Hello,

We are a young company that supplies storm measurements to weather researchers. We need an unmanned electric sailplane that carries a weather sonde under and around thunderstorms. Three teams want to fly it next storm season, so getting the first aircraft to them quickly comes before polish. After that we need 24 a year. It should be a mid-priced product: a team will lose one now and then and must be able to replace it.

The payload is 1.4 kg in all. Up to 0.2 kg of it sits with the sonde, a board of 22 x 65 mm with a 21 mm sensor boom, which needs moving air that the aircraft hasn't disturbed. The other 1.2 kg is instruments on a footprint of 45 x 90 mm, which the crew change in the field. Without payload the aircraft should weigh 5.4 kg ready to fly.

We want 40 minutes in the air at a cruise of about 20 m/s, and a top speed of 36 m/s. It must stay whole at 45 m/s in an upset, and in a 10 g pull-out with full payload. Expect rain and strong sun.

There are no runways. The crew launch by hand, or with a bungee that pulls up to four times the aircraft's weight, and land on grass or stubble. It travels in a van, so no piece may be longer than 1.7 m.

It has to take our autopilot (130 x 57 x 19 mm, 110 g) and flight computer (76 x 55 mm board), with satellite positioning and radio links at 900 MHz and 2.4 GHz. We have chargers for 22.2 V packs, and our permit is for a 1 kW drive. The crew must be able to make the propeller dead from outside, and the autopilot must stay alive while the main pack is changed.

Regards

The designer's answer:

**What sets the sizes**

The wing comes first. I allow for 7.2 kg with full payload, more than the brief hopes for, because I expect the airframe to come out heavy. At 10 g that is 7.2 x 9.81 x 10 = 706 N, or 353 N a side. The bungee at four times the weight pulls about 285 N.

The van allows 1.7 m, so a one-piece wing is out. Three pieces would need two loaded joints. Two panels need one joint, at the fuselage. Each panel is 1.53 m long, which gives a span of 3.2 m, an area of 0.66 m2 and an aspect ratio of 15. At 20 m/s and full weight the lift coefficient is 0.43, a comfortable cruise.

The motor goes in the nose. The sonde hangs in an open tube 540 mm out under the left wing. The propeller reaches 216 mm from its axis, so about 310 mm of clean air lies between them. A pusher would clear the nose for sensors, but it would put the motor's weight aft, where the payload already pulls the balance.

There are no wheels: in stubble they catch, and they add drag. The aircraft lands on its belly. A tailplane on the boom would then sit about 60 mm above the ground, so I put it on top of the fin, at about 400 mm. The price is a fin that has to carry the tailplane sideways.

**A wing that plugs in and still takes 10 g**

The lift of one panel acts about 690 mm out, so the root at 75 mm sees 353 N x 0.615 m = 217 N m. The wing is only about 22 mm thick there. A round 7075 bar of 14 mm would reach 32 x 217,000 / (π x 14³) = 806 MPa, well past its yield of about 500. An I-section of 22.6 x 14 mm, with 4.2 mm flanges and a 3 mm web, has a second moment of 4,880 mm4 and carries 311 MPa. I mill it from 7075 with the dihedral of 2.5° in it, and thin the flanges to 1.5 mm toward the ends, where the moment runs out.

Inside the panel the joiner prises at its box with about 217 / 0.18 = 1.2 kN at its outer end. Carbon tape wound at 45° round caps, web and box holds that in, and also gives the wing its stiffness in twist. The caps are bought carbon strip, 25 x 1.2 mm, with centres about 18 mm apart. Even with the whole root moment they see 217 / 0.018 = 12 kN, or 400 MPa, where such strip bears about 1,000 in compression.

At 10 g the joiner bends enough to turn the root rib by nearly 5°. The rib's edges lie about 11 mm from the joiner's middle, so they move in by about 0.9 mm. I leave a gap of 1.5 mm, let joiner and pins bear on short lands, and float the sockets of the plugs in foam tape. Two 5 mm pins, 134 mm apart, carry the twist. One M4 screw from below keeps the panel on.

**Skins that can be ready this season**

Hand-laid glass would be lighter for its stiffness, but every skin would take a lay-up and a cure. At 24 a year, with first units wanted soon, I form ASA sheet in moulds and rout the openings. ASA stands up to sun. The process wants open half shells without undercuts, so fuselage, wing and tailplane all split into two skins.

The wing skins cover about 1.0 m2. At 1 mm they would weigh 1.07 kg. At 0.48 mm they weigh 0.51 kg, but would wrinkle unsupported, so I pour rigid foam into the closed wing, 0.16 kg for both panels. The fuselage keeps 1.12 mm after drawing, with glass tape inside its seams and a ply of glass cloth inside the fin.

Formers, webs and control-surface spars are laser-cut plywood, 2 or 3 mm, flat by design. Curved inserts such as hatches, keel, servo frames, root fairings and covers are sintered nylon, which needs no tooling. Horns are laser-cut brass. The hinges are aramid cloth, but for the rudder's, which are two steel pins.

**Pulling 7 kg off a field with 1 kW**

I want 45 N of thrust to pull away. Ideal static power is T^1.5 / √(2ρA): about 500 W for a 17-inch propeller, but 860 W for a 10-inch one turned directly, which after losses would pass 1 kW. So I buy a motor with a 6.7:1 planetary gear. It is rated at 1.2 N m, which is 880 W at 7,000 rpm, and peaks at 1.8. In a climb at 15 m/s, at about 65% efficiency, 880 W gives 38 N, against 71 N of weight.

Fixed blades would strike the ground, so they fold back against the nose. At full speed a 17 g blade pulls about 0.98 kN on its 3 mm bolt, 69 MPa in double shear. The yoke is milled 7075, and a turned collet grips the 6 mm shaft.

The belly is doubled by a printed keel, whose webs lead the landing into tray and formers. The bungee hook is 3 mm stainless steel, open to the rear so that the ring drops off. Its pull acts 10 mm below two 3 mm pins that stand 18 mm apart, so the harder-loaded pin takes about 235 N, or 17 MPa in double shear.

**Six surfaces, one servo type**

Flaps, ailerons, rudder and elevator each get the same 10 mm thick servo, 0.6 N m continuous and 1.0 peak. A flap at 60° with 1.2 times the dynamic pressure on its 0.037 m2 needs 0.65 N m at 30 m/s; through its linkage the servo gives at least 0.66. The factor of 1.2 is an estimate and that leaves it no margin, so the speed for full flap, under 30 m/s, is to be set once the load is measured. At 36 m/s and full throw, with 0.8 times the dynamic pressure, I get 0.41 N m for the rudder against 0.6, 0.53 for an aileron against 0.72, and 0.35 for the elevator against 0.84.

**Power, leads and access**

The drive pack is 22.2 V, 9 Ah. Its plus lead passes a fused arming plug in the left wall: with the plug out, the motor is dead. A separate 7.4 V pack feeds autopilot and servos. Wing leads run in conduits to a plug at each root. The tail leads pass a sealed grommet in the bulkhead at the fin's root, since rain gets into the tail. The satellite patch and both whips sit under plastic skin, which lets radio through.

The right fuselage half is filled first: formers, keel, tray, sleeve, fin post, rudder. Then the left half closes it. The wings are built separately. In the field the crew open the top hatch by one screw for the batteries, and the belly hatch by two for the instruments and aerials.

**Against the brief**

Two changes asked for below, coarser blades and a limit on the throttle, are still missing from the model that follows. They hold up its release.

- Payload of 1.4 kg: met in weight and room; the wing is sized with it. The instruments lie behind the balance point, so flight with and without them is to be tested. The deck takes 50 x 100 mm between its straps' slots and its lips, but only 54 mm of height where the joiner's sleeve crosses its front edge.
- Mass of 5.4 kg: missed. I estimate 5.8 kg, the price of plastic skins. Question to the buyer: is 5.8 kg acceptable, or should we look into hand-laid skins, which take longer?
- 40 minutes: to be tested. A minute's climb at 50 A takes 0.8 Ah, and the rest at 10 A lasts 49 minutes to empty, so the reserve is thin. With the usual fifth left in the pack it lasts 38, a minute short in all: the cruise must draw less than 10 A, or the pack must grow.
- Cruise at 20 m/s: to be tested.
- Top speed of 36 m/s: missed in level flight. An 11-inch pitch at 7,000 rpm advances 33 m/s, so the rest needs a shallow descent. A coarser pitch would overload the motor in the climb. So the blades must be coarser and the throttle held back in the climb to 1.2 N m; the pitch, and the thrust this leaves for the climb, have to be worked out. Power may still fall short: from 10 A in cruise, 36 m/s could take up to 10 x 1.8³ = 58 A, and the motor is rated for 50, so the cruise current is to be measured before the blades are chosen.
- 45 m/s: shown by calculation only where the fin's cloth is whole, which bears about 130 N from the side where 78 N is asked for. The section through the rudder servo's opening has still to be worked out. To be tested for flutter, and for that load.
- 10 g: met by calculation in joiner and caps; the bonded box, the battery's tray and the payload's hatch need a proof load.
- Bungee: met by calculation in the pins; the hook's tine and the block's bond are to be pulled on the first airframe.
- Hand launch: to be tested. Fully loaded it needs about 12 m/s to fly, so I would use the bungee then.
- Landing on stubble, rain and sun: to be tested.
- Undisturbed air for the sonde: clear of the propeller; the wing's own effect is to be tested.
- Longest piece of 1.7 m: met, 1.54 m for a panel with its pins and 1.51 m for the fuselage.
- 1 kW: met at the shaft at rated torque, 1.2 N m x 733 rad/s = 0.88 kW. The 1.8 N m peak would pass it, so the autopilot must limit the throttle to 1.2 N m. Even then the pack gives up to 22.2 V x 50 A = 1.11 kW. Question to the buyer: does the permit count power at the shaft or from the pack? If from the pack, the limit must be lower.
- Autopilot, computer, 22.2 V, outside stop and separate supply: met, with places for 130 x 57 x 19 mm and 76 x 55 mm, the arming plug and the second pack.
- Satellite positioning and radio links: the aerials are fitted; reception and range are to be tested.
- Price, delivery date and 24 a year: not costed. Quotes for moulds and parts are needed before release.

The weak spot is the fin. I estimate that its bare skin would buckle at 54 N from the side, against 42 N in a 10 m/s side gust at top speed and 52 N at 45 m/s. Aircraft structures are asked for a margin of 1.5, here 1.5 x 52 = 78 N, so a ply of glass cloth, 0.17 mm thick, lines both skins of the fin up to a height of 300 mm, except round the rudder servo's frame. With 15 GPa for the cloth and 2.2 for the plastic, the skin's stiffness in stretch doubles, from 2.46 to 5.01 kN/mm, and in bending it triples, from 0.26 to 0.78 kN mm. A curved skin's buckling load follows the root of their product, so it grows √(2 x 3) = 2.4 times, to about 130 N. The cloth weighs 20 g, and moves the balance point about 3 mm aft. The fin gets a load test before the first flight.

design.py (build123d, millimetres) builds the pieces and their assembly, and ends with product, the parts list, where each made piece names the folder of its shop programs. Its other words: bodies: what moves as one, the first standing still; joins: how the copies of a body hold; joints: a tree, each at 0 in the pose drawn; stops: copies that meet at the end of a range; loops: pins that close a linkage; cables: drawn only; order: each copy with the way it comes from, and how far; show: about six seconds of the product at work; yearly: how many are made in a year; spec: the ratings, loads, sizes and flows of such a product; drives: what moves each axis; tools: tool points with their payload; balances: it walks, flies, swims or balances. Part 1 of 4:

FILE: design.py
"""An electric sailplane of 3.2 m span that carries a weather sonde. x along the right wing, y forward, z up."""

import math
from collections import namedtuple
from functools import cache

from build123d import *


BOND, SEAM = 0.195, 0.18  # glue lines: under a skin, and between two skins
PLY, THIN_PLY = 3, 2

# Fuselage and fin. The fin's leading edge runs on above the tailplane, and is cut off at FIN_TOP
BODY = [  # y, keel, crest, height of the widest line, half width, half width of the fin, fullness
    (-1128, 28, 658, 66, 2.2, 2, 2.2),
    (-1118, 19, 641, 61, 3.6, 3.1, 2.2),
    (-1100, 14, 611, 57, 6, 5.1, 2.2),
    (-1050, 17, 528, 55, 12.5, 10.3, 2.1),
    (-1000, 19, 444, 55, 17.5, 14.3, 2),
    (-950, 20, 360, 56, 21.5, 16.5, 2),
    (-900, 21, 276, 57, 24.5, 17.5, 2),
    (-850, 22, 193, 58, 27, 18.5, 2),
    (-815, 22, 154, 59, 28.5, 20.5, 2),
    (-780, 23, 134, 60, 30, 24, 2),
    (-730, 23, 118, 61, 31.5, 29, 2),
    (-650, 25, 106, 63, 33.5, 33.5, 2),
    (-550, 25, 108, 66, 37, 37, 2.05),
    (-450, 24, 116, 70, 42, 42, 2.1),
    (-360, 23, 127, 75, 47, 47, 2.15),
    (-270, 20, 142, 80, 53, 53, 2.2),
    (-170, 16, 153, 82, 58, 58, 2.25),
    (-40, 8, 157, 79, 61, 61, 2.3),
    (60, 2, 154, 73, 61, 61, 2.3),
    (140, 0, 145, 67, 58, 58, 2.3),
    (200, 3, 133, 62, 52, 52, 2.3),
    (250, 10, 117, 58, 44, 44, 2.25),
    (300, 19, 94, 54, 33, 33, 2.1),
    (332, 26, 75, 51, 24.5, 24.5, 2),
]
FIN_BLEND = 42
BODY_SHEET, BODY_WALL = 1.5, 1.12  # the sheet thins by a quarter as it is drawn into the mould
FIN_TOP = [(-940, 384), (-1060, 382), (-1100, 373), (-1140, 353)]
FIN_CAP = 4
HATCH = [(-26, 208), (64, 108), (268, 80), (300, 125), (300, 208)]  # its seam from the side
HATCH_CORNER, HATCH_GAP = 14, 0.4
HATCH_RIM, HATCH_RIB_Y, GASKET, GASKET_ROOM, LEDGE = 0.5, (110, 170, 225), 3, 2, 1.4
HOOK_AT, HOOK_WIDE, HATCH_SCREW_Y, HATCH_BOSS = (33, 146), 24, 266, (12, 6)  # the hatch hooks in at the rear and is screwed down in front
GILL_AT, GILL, NOSE_RING_Y = (293, 50), (30, 22), 300  # the air inlets in the cheeks of the nose
MOTOR_VENT, CONTROLLER_VENT = (275, 40, 8, 5), (92, 30, 4, 4)  # the outlets in the keel: y, length, height over the keel, slots
SLAT, VENT_WIDE, LINER, MESH, MESH_Z = 1.8, 34, 1.5, (37, 31, 0.5), 7.5
DRAIN = (-1106, 6, 20)  # y, length and top of the notch that drains the tail
SKID_Y, SKID_WIDE = (-1092, -905), 14
PANEL_AT, PANEL, PANEL_FACE = (30, 34), (46, 26), 42  # switch panel in the left wall
SWITCH_Y, ARMING_Y = 40, 18
BELLY_Y, BELLY_TOP, BELLY_BOSS, PAYLOAD_DECK, PAYLOAD_Z = (-216, -88), 38, (11, 5), (60, 104), 30  # the payload hatch under the wing
TOW_Y, TOW_TINE, TOW_GAP, TOW_HOOK, TOW_PINS = -47, 13, 5, 3, ((-55, 16), (-37, 16))  # the bungee hook, 30 degrees ahead of the balance point

# Inside the fuselage
NOSE_FORMER_Y, BATTERY_FORMER_Y, JOINER_FORMER_Y, REAR_FORMER_Y, SHELF_FORMER_Y, BOOM_FORMER_Y = 249, 69.5, -77.9, -226, -350, -860
TAPE, TAPE_BRIDGE, CREST_TAPE_Y, KEEL_TAPE_Y = (25, 0.35), 0.3, (-935, 12), -1015
FIN_CLOTH, FIN_CLOTH_EDGE = 0.17, [(-864, 60), (-864, 182), (-934, 300), (-1040, 300), (-1027, 60)]  # from the side; clear of bulkhead, crest tape, elevator servo and fin post
TRAY_Z, SHELF_Z, SHELF, TAB, GROMMET_Z, GROMMET = 27.5, 46.5, 30, 16, 85, (8, 12, 15)
BATTERY, BATTERY_PAD, STRAP_Y, STRAP = (58, 160, 62), (50, 50, 3), (98, 222), 20
BAFFLE_Y, BAFFLE_SCREW_AT = NOSE_FORMER_Y - PLY, (35, 58)
BATTERY_Y = BAFFLE_Y - PLY / 2 - BATTERY_PAD[2] - BATTERY[1] / 2  # against its pad; the bay is 10 longer than the pack
CONTROLLER, CONTROLLER_Y, CONTROLLER_SEAT, SUPPLY_X = (34, 66, 11), 157, 11.5, -8
TRAY_WINDOW, WINDOW_Y, KEEL_WEB, KEEL_WIDE, KEEL_FLOOR = (42, 100), 160, (19, 21), 56, 2.5
POWER_PLUG_AT, POWER_PLUG_LEAN = (-44, 93, 105), 25
SLED_Z, SLED, SLED_WIDE, SLED_Y, SLED_WINDOW = 50, 3, 76, (JOINER_FORMER_Y + 1.8, BATTERY_FORMER_Y - 2), (48, 96)
DECK_X, DECK_Y, SLED_SCREW_Y, SPACER = 33.5, (52, 6, -7, -53), BATTERY_FORMER_Y - 6.5, 35
DAMPER, DAMPER_X, DAMPER_Y = 8, 24, (51, -71)
PILOT, PILOT_Y, JACK_X, JACK_Z = (57, 130, 19), -10, 15, (6.5, 14.5)
BOARD, PCB = (76, 55), 1.6
SOCKETS = {"battery": (-22.5, 22), "switch": (-33, 12), "autopilot": (12.5, 21), "controller": (-10, 21), "left wing": (-23, -12), "right wing": (24, -12), "tail": (11, -12), "computer": (16, -23)}
COMPUTER_JACK = (24, 17)
CELLS, CELLS_AT, CRADLE_BACK, CRADLE_LIP = (18, 105, 34), (40.5, 135, 46), 2, 3
AERIAL_X, AERIAL_Y, AERIALS, PATCH = (22, -22), REAR_FORMER_Y - 15, (85, 55), (30, 30, 9)

# Wing, in its chord plane. The section is near MH 32, 9% thick, and flat underneath from the rear web on
WING = [  # x, leading edge, trailing edge
    (40, -12, -256),
    (400, -16, -252),
    (780, -23, -246),
    (1100, -33, -238),
    (1300, -47, -227),
    (1450, -66, -213),
    (1540, -88, -201),
    (1580, -113, -194),
    (1596, -141, -190),
    (1602, -164, -188),
]
WING_Z, DIHEDRAL, ROOT = 88, 2.5, 75
ROOT_GAP = 1.5  # at 10 g the joiner bends, and the root rib turns by 4.7 degrees against its fairing
WING_SHEET, WING_WALL, WING_BULGE, EDGE_LAND = 0.5, 0.48, (0.16, 0.058), 0.4
CORE_END, NOSE_BEAD, CONDUIT = 1540, 4, 7
FILLET = [(44, 20), (52, 11.5), (60, 5.2), (68, 1.2), (ROOT, 0)]  # x, and how far the root fairing stands out from the wing's section
SPAR_Y, SPAR_END, CAP, WRAP = -92, 1300, (25, 1.2), 0.4
JOINER, JOINER_Z, JOINER_END, JOINER_WEB, JOINER_SEAT = (22.6, 14), 6, 254, 3, 3.5
JOINER_FLANGE = [(6, 4.2), (ROOT + 10, 4.2), (JOINER_END - 8, 1.5)]  # x, and its thickness there
SLEEVE, SLEEVE_Z, SLEEVE_END = (25, 22, 1, 1), 95, 62
PIN_Y, PIN, PIN_LAND, LOCK_AT, LEAF = (-38, -172), (5, 24), 3.2, (97, -121), (63, 2.5)  # the lock's leaf: where it begins, and its thickness
WING_PLUG_Y, WING_PLUG, CUSHION = -145, (22, 8), (8, 1.5)
TUBES_Y, TUBE_PLUG = -58, (12, 8)  # the pressure tubes part at the left root
TIP_RIB_X, TIP_RIB_Y, LEADS_Y = 1450, (-196, -156), -111
SONDE_X, SONDE_TUBE, SONDE_Z, SONDE_Y, PYLON = 540, 30, -29, (-130, -10), (108, 13)  # under the left wing
SONDE_BOARD, SONDE_BOARD_Y, SONDE_LEAD_Y, SONDE_SCREW_AT = (22, 65), -100, -113, (16, -33.7)
PITOT_Y, PITOT_Z, PITOT_BODY = -20, -10, (6, 26)

# Tailplane: a like section, upside down
TAIL = [(0, -968, -1105), (150, -973, -1104), (270, -986, -1102), (340, -1003, -1100), (375, -1024, -1098), (388, -1048, -1096), (393, -1070, -1094)]
TAIL_Z = 399
THIN_SHEET, THIN_WALL, TAIL_BULGE = 1, 0.9, (0.135, 0.085)
TAIL_SCREW_Y, TAIL_SEAT = (-988, -1016), 4.2
TAIL_SPAR_Y, TAIL_SPAR_END, TAIL_CAP, TAIL_INSERT_Z = -1002, 260, 1, 388

# Control surfaces. Each hinges on a strip in its flat skin, and its other skin curls into a wiper
FLAP_LINE, AILERON_LINE, ELEVATOR_LINE = ((76, -198), (777, -198)), ((778.2, -198), (1445, -172)), ((-340, -1063), (340, -1063))
FLAP_HORN_X, AILERON_HORN_X = 403, 973
HINGE_GAP, END_GAP, STRIP, HORN, PIN_HOLE, CLEVIS_PIN, PLATE = 0.2, 1.2, 0.5, 1.5, 1.6, 1.57, 0.8
RUDDER_LINE, RUDDER_GAP, RUDDER_SHROUD = ((-1048, 106), (-1060, 339)), 1, 5.5
RUDDER_HORN_AT, FIN_POST_AT, RIB, RIB_BOSS, CLOSING_STRIP = 110, 13.5, 6, (5, 0.8), 12  # along and ahead of the rudder's hinge
RUDDER_BORE = (2.05, 10)  # reamed
FAIRING, CONTROL_WALL = (28, 6.5), 0.85

# Servos and linkages
SERVO, SERVO_SHAFT, LUG, LUG_X, LUG_Y, LEAD_Y = (30, 30, 10), 7, 1.6, -12, (11, -27), -8
SERVO_Z, LINK_X, SHORT_ARM, LONG_ARM, BALL_ARM = 5.5, 4.25, 9, 21, 17
ELEVATOR_SERVO_AT, RUDDER_REACH = (-995, 363.5), 64
CLEVIS, BALL, BALL_HOLE, BALL_LINK, PUSH_ROD, BALL_ROD = 22, 5, 2.1, 17, 32, 36
WING_BAY, FIN_BAY, COVER = ((-34, 12.5), (-31.5, 17)), ((-51, 12.5), (-43, 16)), 1  # the covers' openings, round the servo's shaft

# Propeller drive, along the thrust line from the firewall's face
FIREWALL_AT, DOWNTHRUST, FIREWALL, MOTOR_CIRCLE, SUNK_HEAD = (326, 51.5), 3, 4, 25, 6.72
SHAFT, SHAFT_END, TAPER, COLLET_END = 6, 15, ((3, 10), (14, 8)), 36
SPINNER, SPINNER_Z, SPINNER_TIP = 50, 3.5, 55
YOKE, YOKE_Z, BLADE_PIN, BLADE_ROOT, HEEL = (64, 14, 8), 19, 28, 8, 5.6
BLADE = [(9, 8, 6, 25), (28, 18, 4.8, 36), (58, 31, 4, 27), (98, 34, 3.2, 19), (140, 27, 2.4, 15), (172, 16, 1.6, 12), (188, 6, 1, 11)]  # from the pin: chord, thickness, angle
PROPELLER_ANGLE, BLADE_FOLD, BLADE_REST = 25, (69, 77), (74, 77.5)


# Lofting. A form is a function of a station and of t from 0 to 1 across it; it gives (u, height over the parting plane)


def steps(a, b, count):
    return [a + (b - a) * k / count for k in range(count + 1)]


def along(rows, s):
    """The row at station s, on curves that pass through the given rows and never overshoot them."""
    k = max(min(sum(r[0] <= s for r in rows), len(rows) - 1), 1) - 1
    step = rows[k + 1][0] - rows[k][0]
    t, out = (s - rows[k][0]) / step, []
    for c in range(1, len(rows[0])):
        rate = [(rows[i + 1][c] - rows[i][c]) / (rows[i + 1][0] - rows[i][0]) for i in (max(k - 1, 0), k, min(k + 1, len(rows) - 2))]
        p, q = (2 * a * b / (a + b) * step if a * b > 0 else 0 for a, b in zip(rate, rate[1:]))
        out.append((1 + 2 * t) * (1 - t) ** 2 * rows[k][c] + t * (1 - t) ** 2 * p + t * t * (3 - 2 * t) * rows[k + 1][c] + t * t * (t - 1) * q)
    return out


def body_form(y, t):
    keel, crest, mid, wide, fin, n = along(BODY, y)
    v = -math.cos(math.pi * t)
    share = (mid - keel) / (crest - keel)
    z = keel + (crest - keel) * (1 + v) / 2 * (2 * share) ** ((1 - v) / 2)
    v = (z - mid) / (crest - mid if z > mid else mid - keel)
    return z, max(1 - abs(v) ** n, 0) ** (1 / n) * (fin + (wide - fin) * math.exp(-((max(z - mid, 0) / FIN_BLEND) ** 2)))


def aerofoil(rows, bulges, wall):
    """The two forms of a flying surface: its deep side, and its flat side, which carries the hinges."""

    def deep(x, t):
        lead, trail = along(rows, abs(x))
        c = t * t
        return lead + (trail - lead) * c, (lead - trail) * bulges[0] * t * (1 - c) * (1 + 0.35 * c) + EDGE_LAND * c

    def flat(x, t):
        lead, trail = along(rows, abs(x))
        c = t * t
        return lead + (trail - lead) * c, (lead - trail) * bulges[1] * t * max(1 - (c / 0.64) ** 2, 0) ** 2 + wall * (1 - max(1 - t / 0.5, 0) ** 3)

    return deep, flat


wing_top, wing_bottom = aerofoil(WING, WING_BULGE, WING_WALL)
tail_bottom, tail_top = aerofoil(TAIL, TAIL_BULGE, THIN_WALL)


def sunk(form, s, t, depth):
    """The point that lies depth under the form's surface, in the plane of station s."""
    (u, h), (u0, h0), (u1, h1) = form(s, t), form(s, max(t - 0.001, 0)), form(s, min(t + 0.001, 1))
    if not depth:
        return u, h
    size = math.copysign(math.hypot(u1 - u0, h1 - h0), form(s, 1)[0] - form(s, 0)[0])
    nu, nh = (h1 - h0) / size, (u0 - u1) / size
    (ua, ha), (ub, hb) = form(s - 0.5, t), form(s + 0.5, t)
    depth *= min(math.hypot(1, (ub - ua) * nu + (hb - ha) * nh), 2.2)
    return u + depth * nu, h + depth * nh


def turning(test, a, b):
    """Where test turns true, between a (false) and b (true)."""
    for _ in range(24):
        a, b = (a, (a + b) / 2) if test((a + b) / 2) else ((a + b) / 2, b)
    return b


@cache
def span_of(form, s, depth):
    """The part of a section that still stands over the parting plane at that depth."""
    above = lambda t: sunk(form, s, t, depth)[1] > -1e-6
    ts = [k / 50 for k in range(51) if above(k / 50)]
    return ts[0] and turning(above, ts[0] - 0.02, ts[0]), 1 if ts[-1] == 1 else turning(above, ts[-1] + 0.02, ts[-1])


def curve(form, s, depth=0, count=28):
    a, b = span_of(form, s, depth)
    return [(u, h if h > 0.001 else 0) for u, h in (sunk(form, s, t, depth) for t in steps(a, b, count))]


def height(form, s, u, depth=0):
    """How high the form stands at u, depth under its surface."""
    a, b = span_of(form, s, depth)
    way = form(s, 1)[0] - form(s, 0)[0]
    return sunk(form, s, turning(lambda t: (sunk(form, s, t, depth)[0] - u) * way > 0, a, b), depth)[1]


def closed(*runs):
    """A wire through runs of points: a spline through each long run, and lines from one run to the next."""
    edges = []
    for run, then in zip(runs, runs[1:] + runs[:1]):
        if len(run) > 1:
            edges.append(Edge.make_spline(run, parameters=list(range(len(run)))))
        if (run[-1] - then[0]).length > 0.001:
            edges.append(Edge.make_line(run[-1], then[0]))
    return Wire(edges)


def skin(form, stations, wall, point, under=0, drawn=lambda s, u, h: (u, h)):
    """A half shell with that wall, or the layer of that thickness that begins under the surface. drawn shifts its inside, where the sheet thins or gathers."""
    wires = []
    for s in stations:
        outer, inner = curve(form, s, under), [drawn(s, *p) for p in curve(form, s, under + wall)]
        runs = outer, [(outer[-1][0], 0)], inner[::-1]
        wires.append(closed(*([point(s, *p) for p in run] for run in runs)))
    return Solid.make_loft(wires)


def filled(form, stations, point, depth=0, skirt=2):
    """All that lies under a form's surface, carried on past the parting plane by the skirt."""
    wires = []
    for s in stations:
        line = curve(form, s, depth)
        runs = line, [(line[-1][0], -skirt)], [(line[0][0], -skirt)]
        wires.append(closed(*([point(s, *p) for p in run] for run in runs)))
    return Solid.make_loft(wires)


def sideways(y, z, x):
    return Vector(x, y, z)


def upward(x, y, z):
    return Vector(x, y, z)


def downward(x, y, z):
    return Vector(x, y, -z)


BODY_STATIONS = [BODY[0][0] + (BODY[-1][0] - BODY[0][0]) * math.sin(a) ** 2 for a in steps(0, math.pi / 2, 64)]
WING_STATIONS = [ROOT + SEAM + (WING[-1][0] - ROOT - SEAM) * math.sin(a) for a in steps(0, math.pi / 2, 30)]
TAIL_STATIONS = [TAIL[-1][0] * math.sin(a) for a in steps(-math.pi / 2, math.pi / 2, 36)]
BODY_IN = BODY_WALL + BOND


def largest(solids):
    return max(solids if isinstance(solids, list) else solids.solids(), key=lambda solid: solid.bounding_box(optimal=False).size.X)


@cache
def body_shell():
    """The right half of fuselage and fin, as it leaves the mould."""
    return largest(skin(body_form, BODY_STATIONS, BODY_WALL, sideways).split(Plane.YZ.offset(SEAM / 2)))


@cache
def body_solid(depth, y0, y1):
    """The fuselage from y0 to y1, less that depth all round."""
    halves = [[[Vector(side * x, y, z) for z, x in curve(body_form, y, depth)][::side] for side in (1, -1)] for y in steps(y0, y1, 10)]
    return Solid.make_loft([closed(*pair) for pair in halves])


def fin_solid(depth):
    return body_solid(depth, BODY[0][0], -930)


Panel = namedtuple("Panel", "rows deep flat wall stations")
WING_PANEL = Panel(WING, wing_top, wing_bottom, WING_WALL, WING_STATIONS)
TAIL_PANEL = Panel(TAIL, tail_bottom, tail_top, THIN_WALL, TAIL_STATIONS)


def panel_solid(panel, depth, x0, x1):
    """The wing or the tailplane from x0 to x1, less that depth all round, and without its thin trailing edge."""
    side = lambda form, point, x: [point(x, *sunk(form, x, t, depth)) for t in steps(span_of(form, x, depth)[0], 0.94, 28)]
    return Solid.make_loft([closed(side(panel.deep, upward, x)[::-1] + side(panel.flat, downward, x)[1:]) for x in steps(x0, x1, 4)])


def roof(panel, x, y):
    """The height of the glue line under the deep skin."""
    return height(panel.deep, x, y, panel.wall + BOND)


def floor(panel, x, y):
    """The height of the glue line on the flat skin."""
    under = height(panel.flat, x, y, panel.wall + BOND)
    return -under if under > 0.001 else panel.wall + BOND - height(panel.flat, x, y)


def keel_at(y):
    return along(BODY, y)[0]


def inside(y, z):
    """Half the fuselage's width at the glue line."""
    return height(body_form, y, z, BODY_IN)


# Features, for use inside a BuildPart


def block(x, y, z, mode=Mode.ADD):
    with Locations((min(x), min(y), min(z))):
        Box(*(abs(b - a) for a, b in (x, y, z)), align=Align.MIN, mode=mode)


def about(middle, size):
    return middle - size / 2, middle + size / 2


def peg(start, way, d, length, mode=Mode.ADD):
    with Locations(Plane(start, z_dir=way)):
        Cylinder(d / 2, length, align=(Align.CENTER, Align.CENTER, Align.MIN), mode=mode)


def bore(start, way, d, length, lead_in=0):
    peg(start, way, d, length, Mode.SUBTRACT)
    if lead_in:
        with Locations(Plane(start, z_dir=way)):
            Cone(d / 2 + lead_in, d / 2, lead_in, align=(Align.CENTER, Align.CENTER, Align.MIN), mode=Mode.SUBTRACT)


def turned(*profile, mode=Mode.ADD):
    """Revolves points (radius, z) about z."""
    with BuildSketch(Plane.XZ) as section:
        Polygon(*profile, align=None)
    revolve(section.sketch, Axis.Z, mode=mode)


def outline(points, radius=0, grow=0):
    """A polygon as a face, with round corners, grown all round."""
    with BuildSketch() as sketch:
        Polygon(*points, align=None)
        if radius:
            fillet(sketch.vertices(), radius)
        if grow:
            offset(amount=grow)
    return sketch.face()


def oblong(x, y, radius=0, grow=0):
    return outline([(x[0], y[0]), (x[1], y[0]), (x[1], y[1]), (x[0], y[1])], radius, grow)


def prism(face, plane, span, mode=Mode.ADD):
    """Extrudes a face that lies on the plane from span[0] to span[1] along its normal."""
    extrude(plane.offset(span[0]) * face, span[1] - span[0], dir=plane.z_dir, mode=mode)


def mirrored(piece):
    with BuildPart() as part:
        mirror(piece, Plane.YZ)
    return part.part


# Places


def left(place, flip="x"):
    """The place on the left side: for the mirrored piece, or for a piece that is symmetric in that axis."""
    plane, across = Plane(place), lambda v: Vector(-v.X, v.Y, v.Z)
    return Location(Plane(across(plane.origin), across(plane.x_dir) * (-1 if flip == "x" else 1), across(plane.z_dir) * (-1 if flip == "z" else 1)))


def pair(place, flip="x"):
    return [place, left(place, flip)]


def at(place, *point):
    return tuple((place * Pos(*point)).position)


def way(place, *vector):
    return tuple(Vector(at(place, *vector)) - place.position)


RIGHT = Pos(0, 0, WING_Z) * Rot(0, -DIHEDRAL, 0)
LEFT = left(RIGHT)
TAILPLANE = Pos(0, 0, TAIL_Z) * Rot(0, 180, 0)
ACROSS, LENGTHWISE = Location(Plane.XZ), Location(Plane.YZ)  # for flat pieces that stand square to y, and to x
THRUST = Pos(0, *FIREWALL_AT) * Rot(-90 - DOWNTHRUST, 0, 0)
PROPELLER = THRUST * Rot(0, 0, -PROPELLER_ANGLE)
RUDDER = Location(Plane((0, *RUDDER_LINE[0]), x_dir=Vector(0, *RUDDER_LINE[1]) - Vector(0, *RUDDER_LINE[0]), z_dir=(-1, 0, 0)))
RUDDER_LONG = math.dist(*RUDDER_LINE)
POWER_PLUG = Pos(POWER_PLUG_AT) * Rot(0, POWER_PLUG_LEAN, 0) * Rot(0, 0, 90)
CREST = [along(BODY, HATCH_SCREW_Y + step)[1] for step in (-1, 0, 1)]
HATCH_SCREW = Pos(0, HATCH_SCREW_Y, CREST[1] - 0.3) * Rot(math.degrees(math.atan2(CREST[2] - CREST[0], 2)), 0, 0)

# A control surface in the frame of its hinge: x along it, y forward, z toward the deep skin.
# wiper: how far it reaches ahead of the hinge; edge: where the panel's deep skin ends; strip: half the hinge strip's width; pin: the horn's hole;
# gap: where its flat skin begins behind the hinge, as near as its throw allows; plate: that skin's thickness
Control = namedtuple("Control", "panel line span horn wiper edge strip pin gap plate")


def control(panel, line, horn_x, *sizes):
    (x0, y0), (x1, y1) = line
    frame = Pos(x0, y0, 0) * Rot(0, 0, math.degrees(math.atan2(y1 - y0, x1 - x0)))
    return Control(panel, frame, (0, math.dist(*line)), horn_x - x0, *sizes)


FLAP = control(WING_PANEL, FLAP_LINE, FLAP_HORN_X, 7, 4.2, 8, (3, 12), 0.65, PLATE)
AILERON = control(WING_PANEL, AILERON_LINE, AILERON_HORN_X, 5.2, 4.2, 8, (2, 11), 0.1, PLATE)
ELEVATOR = control(TAIL_PANEL, ELEVATOR_LINE, -BALL_ARM - (BALL + HORN) / 2, 3, 3.4, 6, (10, 28), 0.3, THIN_SHEET)


def control_form(c):
    """The deep skin of a control surface: an arc about the hinge, and then the panel's own section. Also gives its trailing edge."""
    x0, y0, _ = c.line.position
    cos, sin, _ = way(c.line, 1, 0, 0)

    def surface(s, v):
        x, y = x0 + s * cos - v * sin, y0 + s * sin + v * cos
        lead, trail = along(c.panel.rows, abs(x))
        return c.panel.deep(x, math.sqrt((lead - y) / (lead - trail)))[1]

    def trailing(s):
        v = 0
        for _ in range(3):
            v = (along(c.panel.rows, abs(x0 + s * cos - v * sin))[1] - y0 - s * sin) / cos
        return v

    def form(s, t):
        lean, start, share = math.atan(surface(s, 0) - surface(s, -1)), math.radians(85), 0.3
        radius = (surface(s, 0) - STRIP / 2) * math.cos(lean)
        if t < share:
            a = start - (start + lean) * t / share
            return radius * math.sin(a), STRIP / 2 + radius * math.cos(a)
        v, f = -radius * math.sin(lean), (t - share) / (1 - share)
        first = radius * (start + lean) * (1 - share) / share
        v -= first * f + (v - trailing(s) - first) * f * f
        return v, surface(s, v)

    return form, trailing


FLAP_FORM, AILERON_FORM, ELEVATOR_FORM = map(control_form, (FLAP, AILERON, ELEVATOR))


def control_stations(c):
    return steps(*c.span, 12)


# A linkage: the servo's frame (x along its shaft, its cover toward -z), the arm's, and the two pins
Linkage = namedtuple("Linkage", "servo arm first second")


def linkage(hinge, s, reach, z, radius, lean, pin):
    servo = hinge * Pos(s - LINK_X, reach, z)
    tip = (reach + radius * math.sin(math.radians(lean)), z - radius * math.cos(math.radians(lean)))
    slope = math.degrees(math.atan2(pin[1] - tip[1], pin[0] - tip[0]))
    return Linkage(servo, servo * Rot(lean, 0, 0), hinge * Pos(s, *tip) * Rot(slope, 0, 0), hinge * Pos(s, *pin) * Rot(slope + 180, 0, 0))


FLAP_LINK = linkage(FLAP.line, FLAP.horn, 62, SERVO_Z, SHORT_ARM, 22, FLAP.pin)  # the arm leans forward, for the travel down
AILERON_LINK = linkage(AILERON.line, AILERON.horn, 63.5, SERVO_Z, SHORT_ARM, -12, AILERON.pin)
RUDDER_LINK = linkage(RUDDER, RUDDER_HORN_AT, RUDDER_REACH, 0, LONG_ARM, 0, (0, -LONG_ARM))  # drawn on the right, fitted on the left
ELEVATOR_SERVO = Location(Plane((0, *ELEVATOR_SERVO_AT), x_dir=(0, 0, 1), z_dir=(-1, 0, 0)))
ARM_BALL = Vector(at(ELEVATOR_SERVO, LINK_X + (HORN + BALL) / 2, 0, -BALL_ARM))
HORN_BALL = Vector(at(TAILPLANE * ELEVATOR.line, ELEVATOR.horn + (HORN + BALL) / 2, *ELEVATOR.pin))


# Fuselage


def hatch_outline(grow):
    return outline(HATCH, HATCH_CORNER, grow)


def fin_waste(lift=0):
    return outline([(FIN_TOP[0][0], 700), (FIN_TOP[-1][0], 700), *((y, z + lift) for y, z in FIN_TOP[::-1])])


def bay_outline(servo, bay, grow=0):
    """A servo cover's opening in the fin, as a face on the side view."""
    return outline([at(servo, x, y, 0)[1:] for x, y in [(bay[0][0], bay[1][0]), (bay[0][1], bay[1][0]), (bay[0][1], bay[1][1]), (bay[0][0], bay[1][1])]], 4, grow)


def keel_opening(y, long, top, radius, grow=0):
    return oblong(about(y, long), (-radius, top), radius, grow)


def keel_notch(y, long, high, grow=0):
    """An opening whose top runs at that height over the keel."""
    rear, front = about(y, long)
    return outline([(rear, -8), (front, -8), (front, keel_at(front) + high), (rear, keel_at(rear) + high)], 5.2, grow)


def gill_opening(grow=0):
    return oblong(about(GILL_AT[0], GILL[0]), about(GILL_AT[1], GILL[1]), 6, grow)


def belly_opening(grow=0):
    return oblong(BELLY_Y, (-20, BELLY_TOP), 8, grow)


TOW_SEAT = (TOW_Y + 2, 40, 2.5)


def fuselage_openings(side):
    """What is routed out of the right (1) or left (-1) half, as faces on the side view."""
    rudder = [at(RUDDER, x, y, 0)[1:] for x, y in [(-RUDDER_GAP, RUDDER_SHROUD), (RUDDER_LONG + RUDDER_GAP, RUDDER_SHROUD), (RUDDER_LONG + RUDDER_GAP, -95), (-RUDDER_GAP, -95)]]
    nose = [at(THRUST, 0, y, z)[1:] for y, z in [(35, 1), (-35, 1), (-35, 15), (35, 15)]]
    wing_z = at(RIGHT, SLEEVE_END, 0, JOINER_Z)[2]
    openings = {
        "hatch": hatch_outline(0),
        "nose": outline(nose),
        "fin top": fin_waste(),
        "rudder": outline(rudder, 3),
        "joiner sleeve": oblong(about(SPAR_Y, SLEEVE[0]), about(SLEEVE_Z, SLEEVE[1]), SLEEVE[3] + 0.4, 0.15),
        "wing leads": oblong(about(WING_PLUG_Y, 20), about(wing_z, 9), 3),
        "air inlet": gill_opening(),
        "motor vent": keel_notch(*MOTOR_VENT[:3]),
        "controller vent": keel_notch(*CONTROLLER_VENT[:3]),
        "tow hook": keel_notch(*TOW_SEAT),
        "payload hatch": belly_opening(),
        "drain": keel_opening(*DRAIN, 2.5),
        "servo bay": bay_outline(ELEVATOR_SERVO, FIN_BAY) if side > 0 else bay_outline(RUDDER_LINK.servo, WING_BAY),
    }
    if side < 0:
        openings["switch panel"] = oblong(about(PANEL_AT[0], PANEL[0]), about(PANEL_AT[1], PANEL[1]), 4)
        openings["pitot tubes"] = oblong(about(TUBES_Y, 14), about(wing_z, 9), 3)
    return openings


def fuselage_half(side):
    with BuildPart() as part:
        add(body_shell())
        prism(Sketch(list(fuselage_openings(side).values())), Plane.YZ, (-1, 70), Mode.SUBTRACT)
    return part.part


def make_fuselage_right():
    return fuselage_half(1)


def make_fuselage_left():
    return mirrored(fuselage_half(-1))


def body_section(y, depth):
    """The fuselage at y, less that depth all round; seen from behind."""
    points = [(x, z) for z, x in curve(body_form, y, depth)]
    with BuildSketch() as sketch:
        with BuildLine():
            Spline(*points)
            Spline(*((-x, z) for x, z in points))
        make_face()
    return sketch.face()


def former(y, windows, top=None, depth=BODY_IN, taped=(), bridge=0):
    """It fits the inside of the fuselage on its smaller face; resin fills the wedge. taped: it is notched for the tape on the crest (1) or the keel (-1).
    bridge: how far the crest's tape stands off the skin, in the sharp nose of the fin."""
    station = min(about(y, PLY), key=lambda face: along(BODY, face)[1] - keel_at(face))
    with BuildPart() as part:
        prism(body_section(station, depth), Plane.XY, about(0, PLY))
        if top:
            block(about(0, 140), (top, top + 100), about(0, PLY), Mode.SUBTRACT)
        for side in taped:
            seam, stand_off = (along(BODY, station)[1], bridge) if side > 0 else (keel_at(station), 0)
            prism(oblong(about(0, TAPE[0] + 1), about(seam, 2 * TAPE[0])) - body_section(station, depth + TAPE[1] + 0.05 + stand_off), Plane.XY, about(0, PLY), Mode.SUBTRACT)
        for window in windows:
            prism(window, Plane.XY, about(0, PLY), Mode.SUBTRACT)
    return part.part


def seam_tape(y0, y1, crest):
    """Laid wet along the seam of one half, with half its width standing out. The halves are closed in their moulds, which are dowelled to each other."""
    wires = []
    for y in [y0, *(s for s in BODY_STATIONS if y0 + 8 < s < y1 - 8), y1]:
        rise = (along(BODY, y + 1)[crest] - along(BODY, y - 1)[crest]) / 2
        runs, under = [], BODY_IN - 0.05 + rise**2 / 10  # it bridges the sharp nose of the fin
        for depth in (under, under + TAPE[1]):
            seam = span_of(body_form, y, depth)[crest]
            z0, _ = sunk(body_form, y, seam, depth)
            reached = lambda t: math.hypot((sunk(body_form, y, t, depth)[0] - z0) / math.hypot(1, rise), sunk(body_form, y, t, depth)[1]) > TAPE[0] / 2
            half = [sunk(body_form, y, t, depth) for t in steps(seam, turning(reached, seam, 0.5), 6)[1:]]
            runs.append([*(Vector(-x, y, z) for z, x in half[::-1]), Vector(0, y, z0), *(Vector(x, y, z) for z, x in half)])
        wires.append(closed(runs[0], runs[1][::-1]))
    with BuildPart() as part:
        add(Solid.make_loft(wires))
    return part.part


def make_crest_tape():
    return seam_tape(*CREST_TAPE_Y, True)


def make_keel_tape():
    return seam_tape(KEEL_TAPE_Y, REAR_FORMER_Y - PLY / 2 - 0.2, False)


def make_belly_tape():
    return seam_tape(TOW_BLOCK_Y[1] + 0.5, BATTERY_FORMER_Y - PLY / 2 - 0.2, False)


@cache
def make_fin_cloth_right():
    """Laid wet in the skin, so that the fin doesn't buckle under a side load. It leaves out the rudder's servo frame, whose posts reach both skins."""
    reach, under = (-1050, -850), BODY_IN - 0.05
    with BuildPart() as part:
        prism(outline(FIN_CLOTH_EDGE), Plane.YZ, (1, 40))
        prism(bay_outline(RUDDER_LINK.servo, [(a - 3, b + 3) for a, b in WING_BAY]), Plane.YZ, (0, 41), Mode.SUBTRACT)
        add(body_solid(under, *reach), mode=Mode.INTERSECT)
        add(body_solid(under + FIN_CLOTH, *reach), mode=Mode.SUBTRACT)
    return part.part


def make_fin_cloth_left():
    return mirrored(make_fin_cloth_right())


def tab_slots(z, xs=(0,)):
    return [oblong(about(x, TAB + 0.2), about(z, PLY + 0.2)) for x in xs]


def screw_holes(x, z):
    return [Pos(side * x, z) * Face(Wire.make_circle(3.4 / 2)) for side in (1, -1)]


def make_nose_former():
    """The motor goes in through its fork. The phase plug and the controller's cooling air pass under the tray's tab."""
    ways = [oblong((-21, 21), (34, 90), 12), oblong((-14, 14), (15.5, TRAY_Z - PLY / 2), 4)]
    return former(NOSE_FORMER_Y, [*ways, *tab_slots(TRAY_Z), *screw_holes(*BAFFLE_SCREW_AT)], 74, BODY_IN - 0.1)


def make_baffle():
    """Screwed over the nose former's fork: the battery's front stop, and the wall between it and the motor's hot, wet bay."""
    x, z = BAFFLE_SCREW_AT
    with BuildPart() as part:
        with BuildSketch():
            add(body_section(BAFFLE_Y + PLY / 2, LEDGE_DEPTH + LEDGE + 0.8))
            add(oblong(about(0, 200), (0, TRAY_Z + PLY / 2 + 0.1)), mode=Mode.SUBTRACT)
            add(oblong(about(0, 2 * x + 11), about(z, 20), 4))
            add(screw_holes(x, z), mode=Mode.SUBTRACT)
        extrude(amount=PLY / 2, both=True)
    return part.part


def make_battery_pad():
    with BuildPart() as part:
        prism(oblong(about(0, BATTERY_PAD[0]), about(0, BATTERY_PAD[1]), 3), Plane.XY, about(0, BATTERY_PAD[2]))
    return part.part


def make_battery_former():
    leads = [oblong((-24, 24), (11, 22), 5), oblong((-47.5, -40), (29.5, 42), 3)]
    return former(BATTERY_FORMER_Y, [oblong((-39.5, 39.5), (SLED_Z, 110), 1), *leads, *tab_slots(TRAY_Z)], 94)


def make_joiner_former():
    tongue = oblong(about(0, 32), about(SLED_Z + SLED / 2, SLED + 0.4))
    return former(JOINER_FORMER_Y, [oblong((-49, 49), (58, 134), 24), oblong((-30, 30), (26, 44), 8), tongue], taped=[1])


def make_rear_former():
    """The whips pass upright through its window."""
    return former(REAR_FORMER_Y, [outline([(-25, 28), (25, 28), (45, 70), (45, 105), (27, 136), (-27, 136), (-45, 105), (-45, 70)], 6)], taped=[1])


def make_shelf_former():
    return former(SHELF_FORMER_Y, [oblong((-36, 36), (36, 117), 33)], taped=[1, -1])


def make_boom_former():
    """A bulkhead at the root of the fin: it leads the fin's side load into the boom, and parts the dry boom from the tail, which the rain gets into."""
    return former(BOOM_FORMER_Y, [Pos(0, GROMMET_Z) * Face(Wire.make_circle(GROMMET[1] / 2))], taped=[1, -1], bridge=TAPE_BRIDGE)


def make_battery_tray():
    """The motor controller goes in and out through its window."""
    ys = steps(BATTERY_FORMER_Y + PLY / 2, NOSE_FORMER_Y - PLY / 2, 6)
    with BuildPart() as part:
        with BuildSketch():
            with BuildLine():
                sides = [Spline(*((side * inside(y, TRAY_Z - PLY / 2), y) for y in ys)) for side in (1, -1)]
                Line(sides[0] @ 0, sides[1] @ 0)
                Line(sides[0] @ 1, sides[1] @ 1)
            make_face()
            with Locations((0, BATTERY_FORMER_Y), (0, NOSE_FORMER_Y)):
                Rectangle(TAB, PLY)
            with Locations(*((x, y) for x in about(0, BATTERY[0] + 2) for y in STRAP_Y)):
                Rectangle(3, STRAP + 2, mode=Mode.SUBTRACT)
            with Locations((0, WINDOW_Y)):
                RectangleRounded(*TRAY_WINDOW, 2, mode=Mode.SUBTRACT)
        extrude(amount=PLY / 2, both=True)
    return part.part


def make_tray_lid():
    """Lies on the keel's webs, flush in the tray's window, and parts the controller from the battery."""
    with BuildPart() as part:
        with BuildSketch():
            RectangleRounded(TRAY_WINDOW[0] - 0.5, TRAY_WINDOW[1] - 0.5, 2)
            with Locations((0, 10 - TRAY_WINDOW[1] / 2)):
                Circle(3, mode=Mode.SUBTRACT)  # to hook it out
        extrude(amount=PLY / 2, both=True)
    return part.part


def flush_plug(notch, reach, wide=140):
    """What fills an opening of the skin, and reaches into the liner behind it."""
    with BuildPart() as part:
        add(body_solid(0, *reach))
        prism(notch, Plane.YZ, about(0, wide), Mode.INTERSECT)
        add(body_solid(BODY_IN + LINER / 2, *reach), mode=Mode.SUBTRACT)
    return part.part


def vent_slots(vent):
    """They lean aft, so that the stream draws the air out and grass slides past."""
    y, long, high, count = vent
    pitch = (long - 4) / count
    for middle in steps(*about(y, long - 4 - pitch), count - 1):
        edges = lambda up: [(v + (up - 1) * 0.4, keel_at(middle) + up) for v in about(middle, pitch - SLAT)]
        prism(outline(edges(-2) + edges(high + 4)[::-1]), Plane.YZ, about(0, VENT_WIDE), Mode.SUBTRACT)


def make_keel():
    """Doubles the belly across its seam, where the aircraft lands; two webs carry the blow into tray and formers. Between them runs the controller's
    air, from the nose former to a louvre behind it; the controller lies on a bridge, clear of the belly."""
    ys, reach, top = (BATTERY_FORMER_Y + PLY / 2 + 0.1, NOSE_FORMER_Y - PLY / 2 - 0.1), (BATTERY_FORMER_Y - 5, NOSE_FORMER_Y + 5), TRAY_Z - PLY / 2
    inner, outer = KEEL_WEB
    with BuildPart() as part:
        block(about(0, KEEL_WIDE), ys, (-1, top))
        add(body_solid(BODY_IN - 0.05, *reach), mode=Mode.INTERSECT)
        with BuildPart(mode=Mode.SUBTRACT):
            block(about(0, 2 * inner), reach, (0, top + 1))
            block(about(0, 2 * inner), about(CONTROLLER_VENT[0] + 1, MESH[1] + 4), (0, MESH_Z), Mode.SUBTRACT)
            block(about(0, 2 * inner), about(CONTROLLER_Y, STRAP + 11), (CONTROLLER_SEAT - CRADLE_BACK, CONTROLLER_SEAT), Mode.SUBTRACT)
            add(body_solid(BODY_IN + KEEL_FLOOR, *reach), mode=Mode.INTERSECT)
        with BuildPart(mode=Mode.SUBTRACT):
            for side in (1, -1):
                prism(outline([(side * x, z) for x, z in [(outer, 0), (outer, top - 4), (outer + 3, top - 1), (outer + 3, top + 1), (40, top + 1), (40, 0)]]), Plane.XZ, (-reach[1], -reach[0]))
            add(body_solid(BODY_IN + LINER, *reach), mode=Mode.INTERSECT)
        add(flush_plug(keel_notch(*CONTROLLER_VENT[:3], -0.3), reach))
        vent_slots(CONTROLLER_VENT)
        for y in STRAP_Y:
            block(about(0, 70), about(y, STRAP + 2), (top - 1.5, top), Mode.SUBTRACT)
        for side in (1, -1):  # for the controller's strap
            block((side * CONTROLLER[0] / 2, side * inner), about(CONTROLLER_Y, STRAP + 1), about(CONTROLLER_SEAT - CRADLE_BACK / 2, CRADLE_BACK), Mode.SUBTRACT)
    return part.part


def make_plug_holder():
    """Holds the power socket on the left wall. It faces up, so that the plug stands free above the sill and the battery."""
    (wide, thick, long), (x, y, z) = XT90.size, POWER_PLUG_AT
    with BuildPart() as part:
        prism(oblong(about(0, wide + 12), (-thick / 2 - 1.5, thick / 2 - 1)), Plane(POWER_PLUG), (-long, -long / 2))
        block((-70, x - 3), about(y, wide + 12), (z - 22, z - 9.5))
        add(body_solid(BODY_IN, 0, 310), mode=Mode.INTERSECT)
        prism(oblong(about(0, wide + 0.2), about(0, thick + 0.2)), Plane(POWER_PLUG), (-long, 0), Mode.SUBTRACT)
        prism(oblong(about(0, wide - 3), (-thick / 2 - 0.1, 2 * thick)), Plane(POWER_PLUG), (-3 * long, 0), Mode.SUBTRACT)
        block((-70, x), about(y, wide - 3), (0, z - 17), Mode.SUBTRACT)
    return part.part


def make_cell_cradle():
    """Holds the avionics battery on the right wall, between a lip at each end; it comes out through the hatch. The strap passes behind its back."""
    x, y, z = CELLS_AT
    back, strap_way, room = x + CELLS[0] / 2, about(y, STRAP + 1), CELLS[1] + 2
    with BuildPart() as part:
        block((x - 1, 70), about(y, room + 2 * CRADLE_LIP), (z - 2.5, z + CELLS[2]))
        add(body_solid(BODY_IN, *about(y, room + 20)), mode=Mode.INTERSECT)
        block((0, back), about(y, room), (z, 100), Mode.SUBTRACT)
        for side in (1, -1):
            block((0, 70), (y + side * STRAP, y + side * room / 2), (z + 3, 100), Mode.SUBTRACT)
        block((back + CRADLE_BACK, 70), strap_way, (0, 100), Mode.SUBTRACT)
        block((0, 70), strap_way, (0, z), Mode.SUBTRACT)
    return part.part


def make_air_inlet():
    """A ring across the nose's seam, and the shoulder behind the firewall. A gill in each cheek faces the stream, and blows on the motor."""
    (y, z), reach = GILL_AT, (GILL_AT[0] - GILL[0], BODY[-1][0])
    pitch = (GILL[0] - 2) / 3
    with BuildPart() as part:
        block(about(0, 90), (NOSE_RING_Y, FIREWALL_AT[0]), (0, 110))
        block(about(0, 90), about(y, GILL[0] + 10), about(z, GILL[1] + 10))
        prism(oblong(about(0, 90), about(0, 120)), Plane(THRUST), (-FIREWALL - 0.05, 20), Mode.SUBTRACT)
        add(body_solid(BODY_IN, *reach), mode=Mode.INTERSECT)
        add(body_solid(BODY_IN + LINER, *reach), mode=Mode.SUBTRACT)
        add(flush_plug(gill_opening(-0.3), reach))
        for side in (1, -1):
            for middle in steps(*about(y, 2 * pitch), 2):
                edges = lambda out: [(side * (height(body_form, middle, z) + out), v + (out + 0.6) * 0.6) for v in about(middle, pitch - SLAT)]
                prism(outline(edges(-6) + edges(2)[::-1]), Plane.XY, about(z, GILL[1] - 4), Mode.SUBTRACT)
    return part.part


def make_air_outlet():
    """Flush in the keel under the motor, with a rim that is glued inside the skin. It also drains the motor's bay."""
    y, long, high, _ = MOTOR_VENT
    reach = about(y, long + 20)
    with BuildPart() as part:
        prism(keel_notch(y, long, high, 4), Plane.YZ, about(0, 90))
        add(body_solid(BODY_IN, *reach), mode=Mode.INTERSECT)
        add(body_solid(BODY_IN + LINER, *reach), mode=Mode.SUBTRACT)
        add(flush_plug(keel_notch(y, long, high, -0.3), reach))
        vent_slots(MOTOR_VENT)
    return part.part


TOW_BLOCK_Y = (JOINER_FORMER_Y + PLY / 2 + 0.1, TOW_Y + 27)
TOW_FOOT = (TOW_Y - TOW_TINE, TOW_Y + 18), TOW_PINS[0][1] + 5


def make_tow_hook():
    """Open to the rear, so that the bungee's ring drops off as the line goes slack. Its front is a ramp, for the landing."""
    (rear, front), top = TOW_FOOT
    keel = keel_at(TOW_Y)
    tine = keel - TOW_GAP
    with BuildPart() as part:
        with BuildSketch():
            Polygon((front, top), (rear, top), (rear, keel_at(rear)), (TOW_Y, keel), (TOW_Y, tine), (rear, tine), (rear, tine - 3), (TOW_Y + 4, tine - 3), (front, keel_at(front)), align=None)
            fillet(vertices().filter_by_position(Axis.X, TOW_Y - 0.1, TOW_Y + 4.1), 2.2)
            fillet(vertices().filter_by(lambda v: v.X < rear + 0.1 and v.Y < tine + 0.1 or v.Y > top - 0.1), 1.2)
            with Locations(*TOW_PINS):
                Circle(3.2 / 2, mode=Mode.SUBTRACT)
        extrude(amount=TOW_HOOK / 2, both=True)
    return part.part


def make_tow_block():
    """Glued to the keel and to the joiner former; the hook is pinned in its slot."""
    (rear, front), top = TOW_FOOT
    reach = (TOW_BLOCK_Y[0] - 5, TOW_BLOCK_Y[1] + 5)
    with BuildPart() as part:
        block(about(0, 52), TOW_BLOCK_Y, (0, top))
        add(body_solid(BODY_IN + LINER, *reach), mode=Mode.SUBTRACT)
        block(about(0, 12), (TOW_BLOCK_Y[0], front + 4), (0, top + 1.5))
        block(about(0, 52), (TOW_BLOCK_Y[0], TOW_BLOCK_Y[0] + 2.5), (0, top + 1.5))
        add(body_solid(BODY_IN, *reach), mode=Mode.INTERSECT)
        add(flush_plug(keel_notch(*TOW_SEAT, -0.3), reach, 28))  # filler fairs its sides
        block(about(0, TOW_HOOK + 0.3), (rear - 0.15, front + 0.15), (0, top + 0.1), Mode.SUBTRACT)
        for y, z in TOW_PINS:
            bore((-6, y, z), (1, 0, 0), 3.15, 12, 0.3)
    return part.part


PAYLOAD_Y = sum(BELLY_Y) / 2
PAYLOAD_STRAP_Y = about(PAYLOAD_Y, PAYLOAD_DECK[1] / 2)
BELLY_SCREWS = [(0, y, keel_at(y) + 0.4) for y in about(PAYLOAD_Y, PAYLOAD_DECK[1] + BELLY_BOSS[0] + 2)]
BELLY_REACH = (BELLY_Y[0] - 20, BELLY_Y[1] + 20)


def make_payload_sill():
    """Frames the opening in the belly from former to former, with a ledge for the hatch and a boss for each of its screws."""
    wide, deep = BELLY_BOSS
    with BuildPart() as part:
        prism(belly_opening(8) - belly_opening(-3), Plane.YZ, about(0, 140))
        add(body_solid(BODY_IN + 2, *BELLY_REACH), mode=Mode.SUBTRACT)
        for (_, y, z), edge, out in zip(BELLY_SCREWS, BELLY_Y, (-1, 1)):
            block(about(0, wide + 3), (y - out * wide / 2, edge + out * 8), (0, z + deep + 9))
            block(about(0, wide + 3), (y - out * wide / 2, y + out * (wide / 2 + 0.4)), (0, z + deep), Mode.SUBTRACT)
            bore((0, y, z + deep), (0, 0, 1), 5, 7.5)
        add(body_solid(BODY_IN, *BELLY_REACH), mode=Mode.INTERSECT)
    return part.part


def make_payload_hatch():
    """The payload is strapped on its deck, between two lips, and goes up into the bay with it. The bay also leads to the three aerials."""
    (wide, deep), ys = BELLY_BOSS, about(PAYLOAD_Y, PAYLOAD_DECK[1] - 1)
    with BuildPart() as part:
        prism(belly_opening(-HATCH_GAP), Plane.YZ, about(0, 140))
        add(body_solid(BODY_IN - 0.1, *BELLY_REACH), mode=Mode.SUBTRACT)
        block(about(0, 100), ys, (PAYLOAD_Z - LINER, PAYLOAD_Z))
        for y in steps(ys[0] + LINER / 2, ys[1] - LINER / 2, 2):
            block(about(0, 100), about(y, LINER), (0, PAYLOAD_Z))
        for (_, y, z), end, inward in zip(BELLY_SCREWS, ys, (1, -1)):
            block(about(0, PAYLOAD_DECK[0]), (end, end + inward * LINER), (PAYLOAD_Z, PAYLOAD_Z + 10))
            block(about(0, wide), (y - inward * wide / 2, end), (0, z + deep))
        add(body_solid(0, *BELLY_REACH), mode=Mode.INTERSECT)
        for x in about(0, PAYLOAD_DECK[0] - 6):
            for y in PAYLOAD_STRAP_Y:
                block(about(x, 4), about(y, STRAP + 2), (PAYLOAD_Z - LINER, PAYLOAD_Z), Mode.SUBTRACT)
        for place in BELLY_SCREWS:
            bore(place, (0, 0, 1), 4.5, deep, 2.25)
            bore(place, (0, 0, -1), 9, 2)
    return part.part


def make_vent_mesh():
    """Open gauze over the controller's louvre, which keeps grass out."""
    with BuildPart() as part:
        with BuildSketch():
            RectangleRounded(*MESH[:2], 2)
        extrude(amount=MESH[2])
    return part.part


def make_aerial_shelf():
    """Just behind the rear former. Each whip slides into an open slot from the payload bay, and is clamped by its nut."""
    front = REAR_FORMER_Y - PLY / 2 - 0.1
    edge = [(inside(y, SHELF_Z - PLY / 2) + 0.16, y) for y in (front, front - SHELF)]
    with BuildPart() as part:
        with BuildSketch():
            Polygon(*((-x, y) for x, y in edge), *edge[::-1], align=None)
            with Locations(*((x, front) for x in AERIAL_X)):
                SlotCenterToCenter(2 * (front - AERIAL_Y), 6.4, rotation=90, mode=Mode.SUBTRACT)
        extrude(amount=PLY / 2, both=True)
    return part.part


def make_joiner_sleeve():
    """Guides the joiner fore and aft, and leaves it room to bend between its seats in the root fairings."""
    wide, high, wall, radius = SLEEVE
    with BuildPart() as part:
        with BuildSketch(Plane.YZ):
            RectangleRounded(wide, high, radius)
            Rectangle(wide - 2 * wall, high - 2 * wall, mode=Mode.SUBTRACT)
        extrude(amount=SLEEVE_END, both=True)
    return part.part


def pod_layer(depth, thickness):
    """A layer under the skin of the pod, on both sides."""
    half = skin(body_form, steps(0, 310, 12), thickness, sideways, depth)
    return half.fuse(half.mirror(Plane.YZ))


def seam_band(outward, inward):
    return hatch_outline(outward) - hatch_outline(-inward)


LEDGE_DEPTH = BODY_WALL + HATCH_RIM + GASKET_ROOM

def make_hatch_sill():
    """The joggle under the hatch's seam: glued under the skin, with a ledge for the gasket, a bar for the hook and a boss for the screw."""
    (y, z), (wide, deep) = HOOK_AT, HATCH_BOSS
    with BuildPart() as part:
        with BuildPart():
            add(pod_layer(BODY_IN, LEDGE_DEPTH + LEDGE / 2 - BODY_IN))
            prism(seam_band(5, -0.1), Plane.YZ, (-70, 70), Mode.INTERSECT)
        with BuildPart():
            add(pod_layer(LEDGE_DEPTH, LEDGE))
            prism(seam_band(2.5, 7), Plane.YZ, (-70, 70), Mode.INTERSECT)
        with BuildPart():
            block(about(0, HOOK_WIDE + 4), (y - 10, y), (z, 160))
            prism(outline([(-wide / 2, -deep), (13, -deep), (13, 0), (22, 0), (22, -deep - 5), (wide / 2, -deep - 9), (-wide / 2, -deep - 9)]), Plane(HATCH_SCREW * LENGTHWISE), about(0, wide))
            add(body_solid(LEDGE_DEPTH + LEDGE / 3, 0, 310), mode=Mode.INTERSECT)
        bore(at(HATCH_SCREW, 0, 0, -deep), way(HATCH_SCREW, 0, 0, -1), 5, 7.5)
    return part.part


def make_hatch_gasket():
    """Drawn free, on its ledge; the hatch squeezes it by a third."""
    with BuildPart() as part:
        add(pod_layer(LEDGE_DEPTH - GASKET, GASKET))
        prism(seam_band(-1.5, 6.5), Plane.YZ, (-70, 70), Mode.INTERSECT)
    return part.part


def make_hatch():
    """Inside it has a rim, hoops, a hook and a boss for its screw."""
    (y, z), (wide, deep), down = HOOK_AT, HATCH_BOSS, way(HATCH_SCREW, 0, 0, -1)
    with BuildPart() as part:
        add(pod_layer(0, BODY_WALL))
        prism(hatch_outline(-HATCH_GAP), Plane.YZ, (-70, 70), Mode.INTERSECT)
        with BuildPart():
            add(pod_layer(BODY_WALL * 0.7, BODY_WALL * 0.3 + HATCH_RIM))
            prism(seam_band(-1, 7.5), Plane.YZ, (-70, 70), Mode.INTERSECT)
        with BuildPart():
            hook = [(y + 6, 160), (y + 6, z), (y - 3, z), (y - 6, z - 1.2), (y - 6, z - 2.5), (y + 9, z - 2.5), (y + 9, 160)]  # its ramp draws the rear down
            prism(outline(hook), Plane.YZ, about(0, HOOK_WIDE))
            peg(HATCH_SCREW.position, down, wide, deep)
            add(body_solid(BODY_WALL / 2, 0, 310), mode=Mode.INTERSECT)
        with BuildPart():
            for rib in HATCH_RIB_Y:
                prism(body_section(rib, BODY_WALL / 2) - body_section(rib, 6.5), Plane.XZ, about(-rib, 1.5))
            prism(hatch_outline(-11), Plane.YZ, (-70, 70), Mode.INTERSECT)
        bore(HATCH_SCREW.position, down, 4.5, deep, 2.25)
        bore(HATCH_SCREW.position, -Vector(down), 9, 2)
    return part.part


def make_switch_panel():
    y, z = PANEL_AT
    with BuildPart() as part:
        prism(oblong(about(y, PANEL[0]), about(z, PANEL[1]), 4, 5), Plane.YZ, (-70, -20))
        add(body_solid(BODY_IN + LINER, 0, 310), mode=Mode.SUBTRACT)
        prism(oblong(about(y, PANEL[0]), about(z, PANEL[1]), 4, LINER), Plane.YZ, (-70, 2 - PANEL_FACE))
        add(body_solid(BODY_IN, 0, 310), mode=Mode.INTERSECT)
        prism(oblong(about(y, PANEL[0]), about(z, PANEL[1]), 4), Plane.YZ, (-70, -PANEL_FACE), Mode.SUBTRACT)
        block((-70, 0), about(SWITCH_Y, 13), about(z, 19.3), Mode.SUBTRACT)
        block((-70, 0), about(ARMING_Y, 8.5), about(z, 16.3), Mode.SUBTRACT)
    return part.part


def skid_solid(less):
    rear, front = SKID_Y
    with BuildPart() as part:
        prism(outline([(rear - 16, 40), (rear, 0), (front - 25, 0), (front + 55, 40)], 9, -less), Plane.YZ, about(0, SKID_WIDE))
        with BuildSketch() as plan:
            with Locations((0, (rear + front) / 2 + 25)):
                Ellipse(SKID_WIDE / 2 - 0.5 - less, (front - rear) / 2 + 42 - 12 * less)
        extrude(plan.sketch, amount=50, both=True, mode=Mode.INTERSECT)
    return part.part


def make_tail_skid():
    with BuildPart() as part:
        add(skid_solid(0))
        add(skid_solid(2), mode=Mode.SUBTRACT)
        add(body_solid(-0.1, BODY[0][0], -830), mode=Mode.SUBTRACT)
    return part.part


def make_sled_block():
    with BuildPart() as part:
        block(about(0, 10), about(0, 10), (-9, 0))
        bore((0, 0, 0), (0, 0, -1), 4, 7, 0.3)
    return part.part


def make_avionics_sled():
    with BuildPart() as part:
        with BuildSketch():
            add(oblong(about(0, SLED_WIDE), SLED_Y, 2))
            with Locations((0, SLED_Y[0])):
                RectangleRounded(30, 10, 2)
            fillet([v for v in vertices() if abs(abs(v.X) - 15) < 0.01 and abs(v.Y - SLED_Y[0]) < 0.01], 1.5)
            with Locations((0, PILOT_Y)):
                RectangleRounded(*SLED_WINDOW, 8, mode=Mode.SUBTRACT)
        extrude(amount=SLED)
        with Locations(*((x, y, SLED) for x, y in SLED_HOLES)):
            Hole(3.4 / 2)
    return part.part


SPACER_AT = [(side * DECK_X, y) for y in DECK_Y for side in (1, -1)]
DAMPER_AT = [(side * DAMPER_X, y) for y in DAMPER_Y for side in (1, -1)]
SLED_SCREW_AT = [(side * DECK_X, SLED_SCREW_Y) for side in (1, -1)]
SLED_HOLES = SPACER_AT + DAMPER_AT + SLED_SCREW_AT
BOARD_Y, COMPUTER_Y, DECK_Z = sum(DECK_Y[:2]) / 2, sum(DECK_Y[2:]) / 2, SLED_Z + SLED + SPACER
BOARD_HOLES = [(x, y - BOARD_Y) for x, y in SPACER_AT[:4]]


def make_interface_board():
    """Switches and fuses the avionics and servo supplies, and leads the autopilot's pulses to the wings, the tail and the motor controller."""
    with BuildPart() as part:
        with BuildSketch():
            RectangleRounded(*BOARD, 3)
            with Locations(*BOARD_HOLES):
                Circle(3.2 / 2, mode=Mode.SUBTRACT)
        extrude(amount=PCB)
    return part.part


# Fin and rudder, in the frame of the rudder's hinge


def fin_half_width(x, y, depth):
    return height(body_form, *at(RUDDER, x, y, 0)[1:], depth)


def make_fin_post():
    xs = [-80, -76, -68, -55, -35, -10, 20, 60, 110, 160, 210, 266]
    with BuildPart() as part:
        with BuildSketch():
            with BuildLine():
                sides = [Spline(*((x, side * fin_half_width(x, FIN_POST_AT - PLY / 2, BODY_IN)) for x in xs)) for side in (1, -1)]
                Line(sides[0] @ 0, sides[1] @ 0)
                Line(sides[0] @ 1, sides[1] @ 1)
            make_face()
        extrude(amount=PLY / 2, both=True)
    return part.part


def rudder_rib(x0, boss, hollow):
    """The rudder turns on its pin, and bears on the boss round it. Behind the pin the rib is half as thick."""
    with BuildPart() as part:
        block((x0, x0 + RIB), (-52, FIN_POST_AT - PLY / 2), about(0, 40))
        add(RUDDER.inverse() * fin_solid(BODY_IN), mode=Mode.INTERSECT)
        block(hollow, (-52, -5), about(0, 40), Mode.SUBTRACT)
        peg((boss, 0, 0), (1, 0, 0), *RIB_BOSS)
        bore((min(x0, boss), 0, 0), (1, 0, 0), 2.1, RIB + RIB_BOSS[1], 0.3)
    return part.part


def make_heel_rib():
    return rudder_rib(-RUDDER_GAP - RIB, -RUDDER_GAP, about(-RUDDER_GAP - RIB, RIB))


def make_head_rib():
    return rudder_rib(RUDDER_LONG + RUDDER_GAP, RUDDER_LONG + RUDDER_GAP - RIB_BOSS[1], about(RUDDER_LONG + RUDDER_GAP + RIB, RIB))


def rudder_trailing(x):
    """Where the fin's trailing edge lies, in the rudder's frame."""
    return (BODY[0][0] - at(RUDDER, x, 0, 0)[1]) / way(RUDDER, 0, 1, 0)[1]
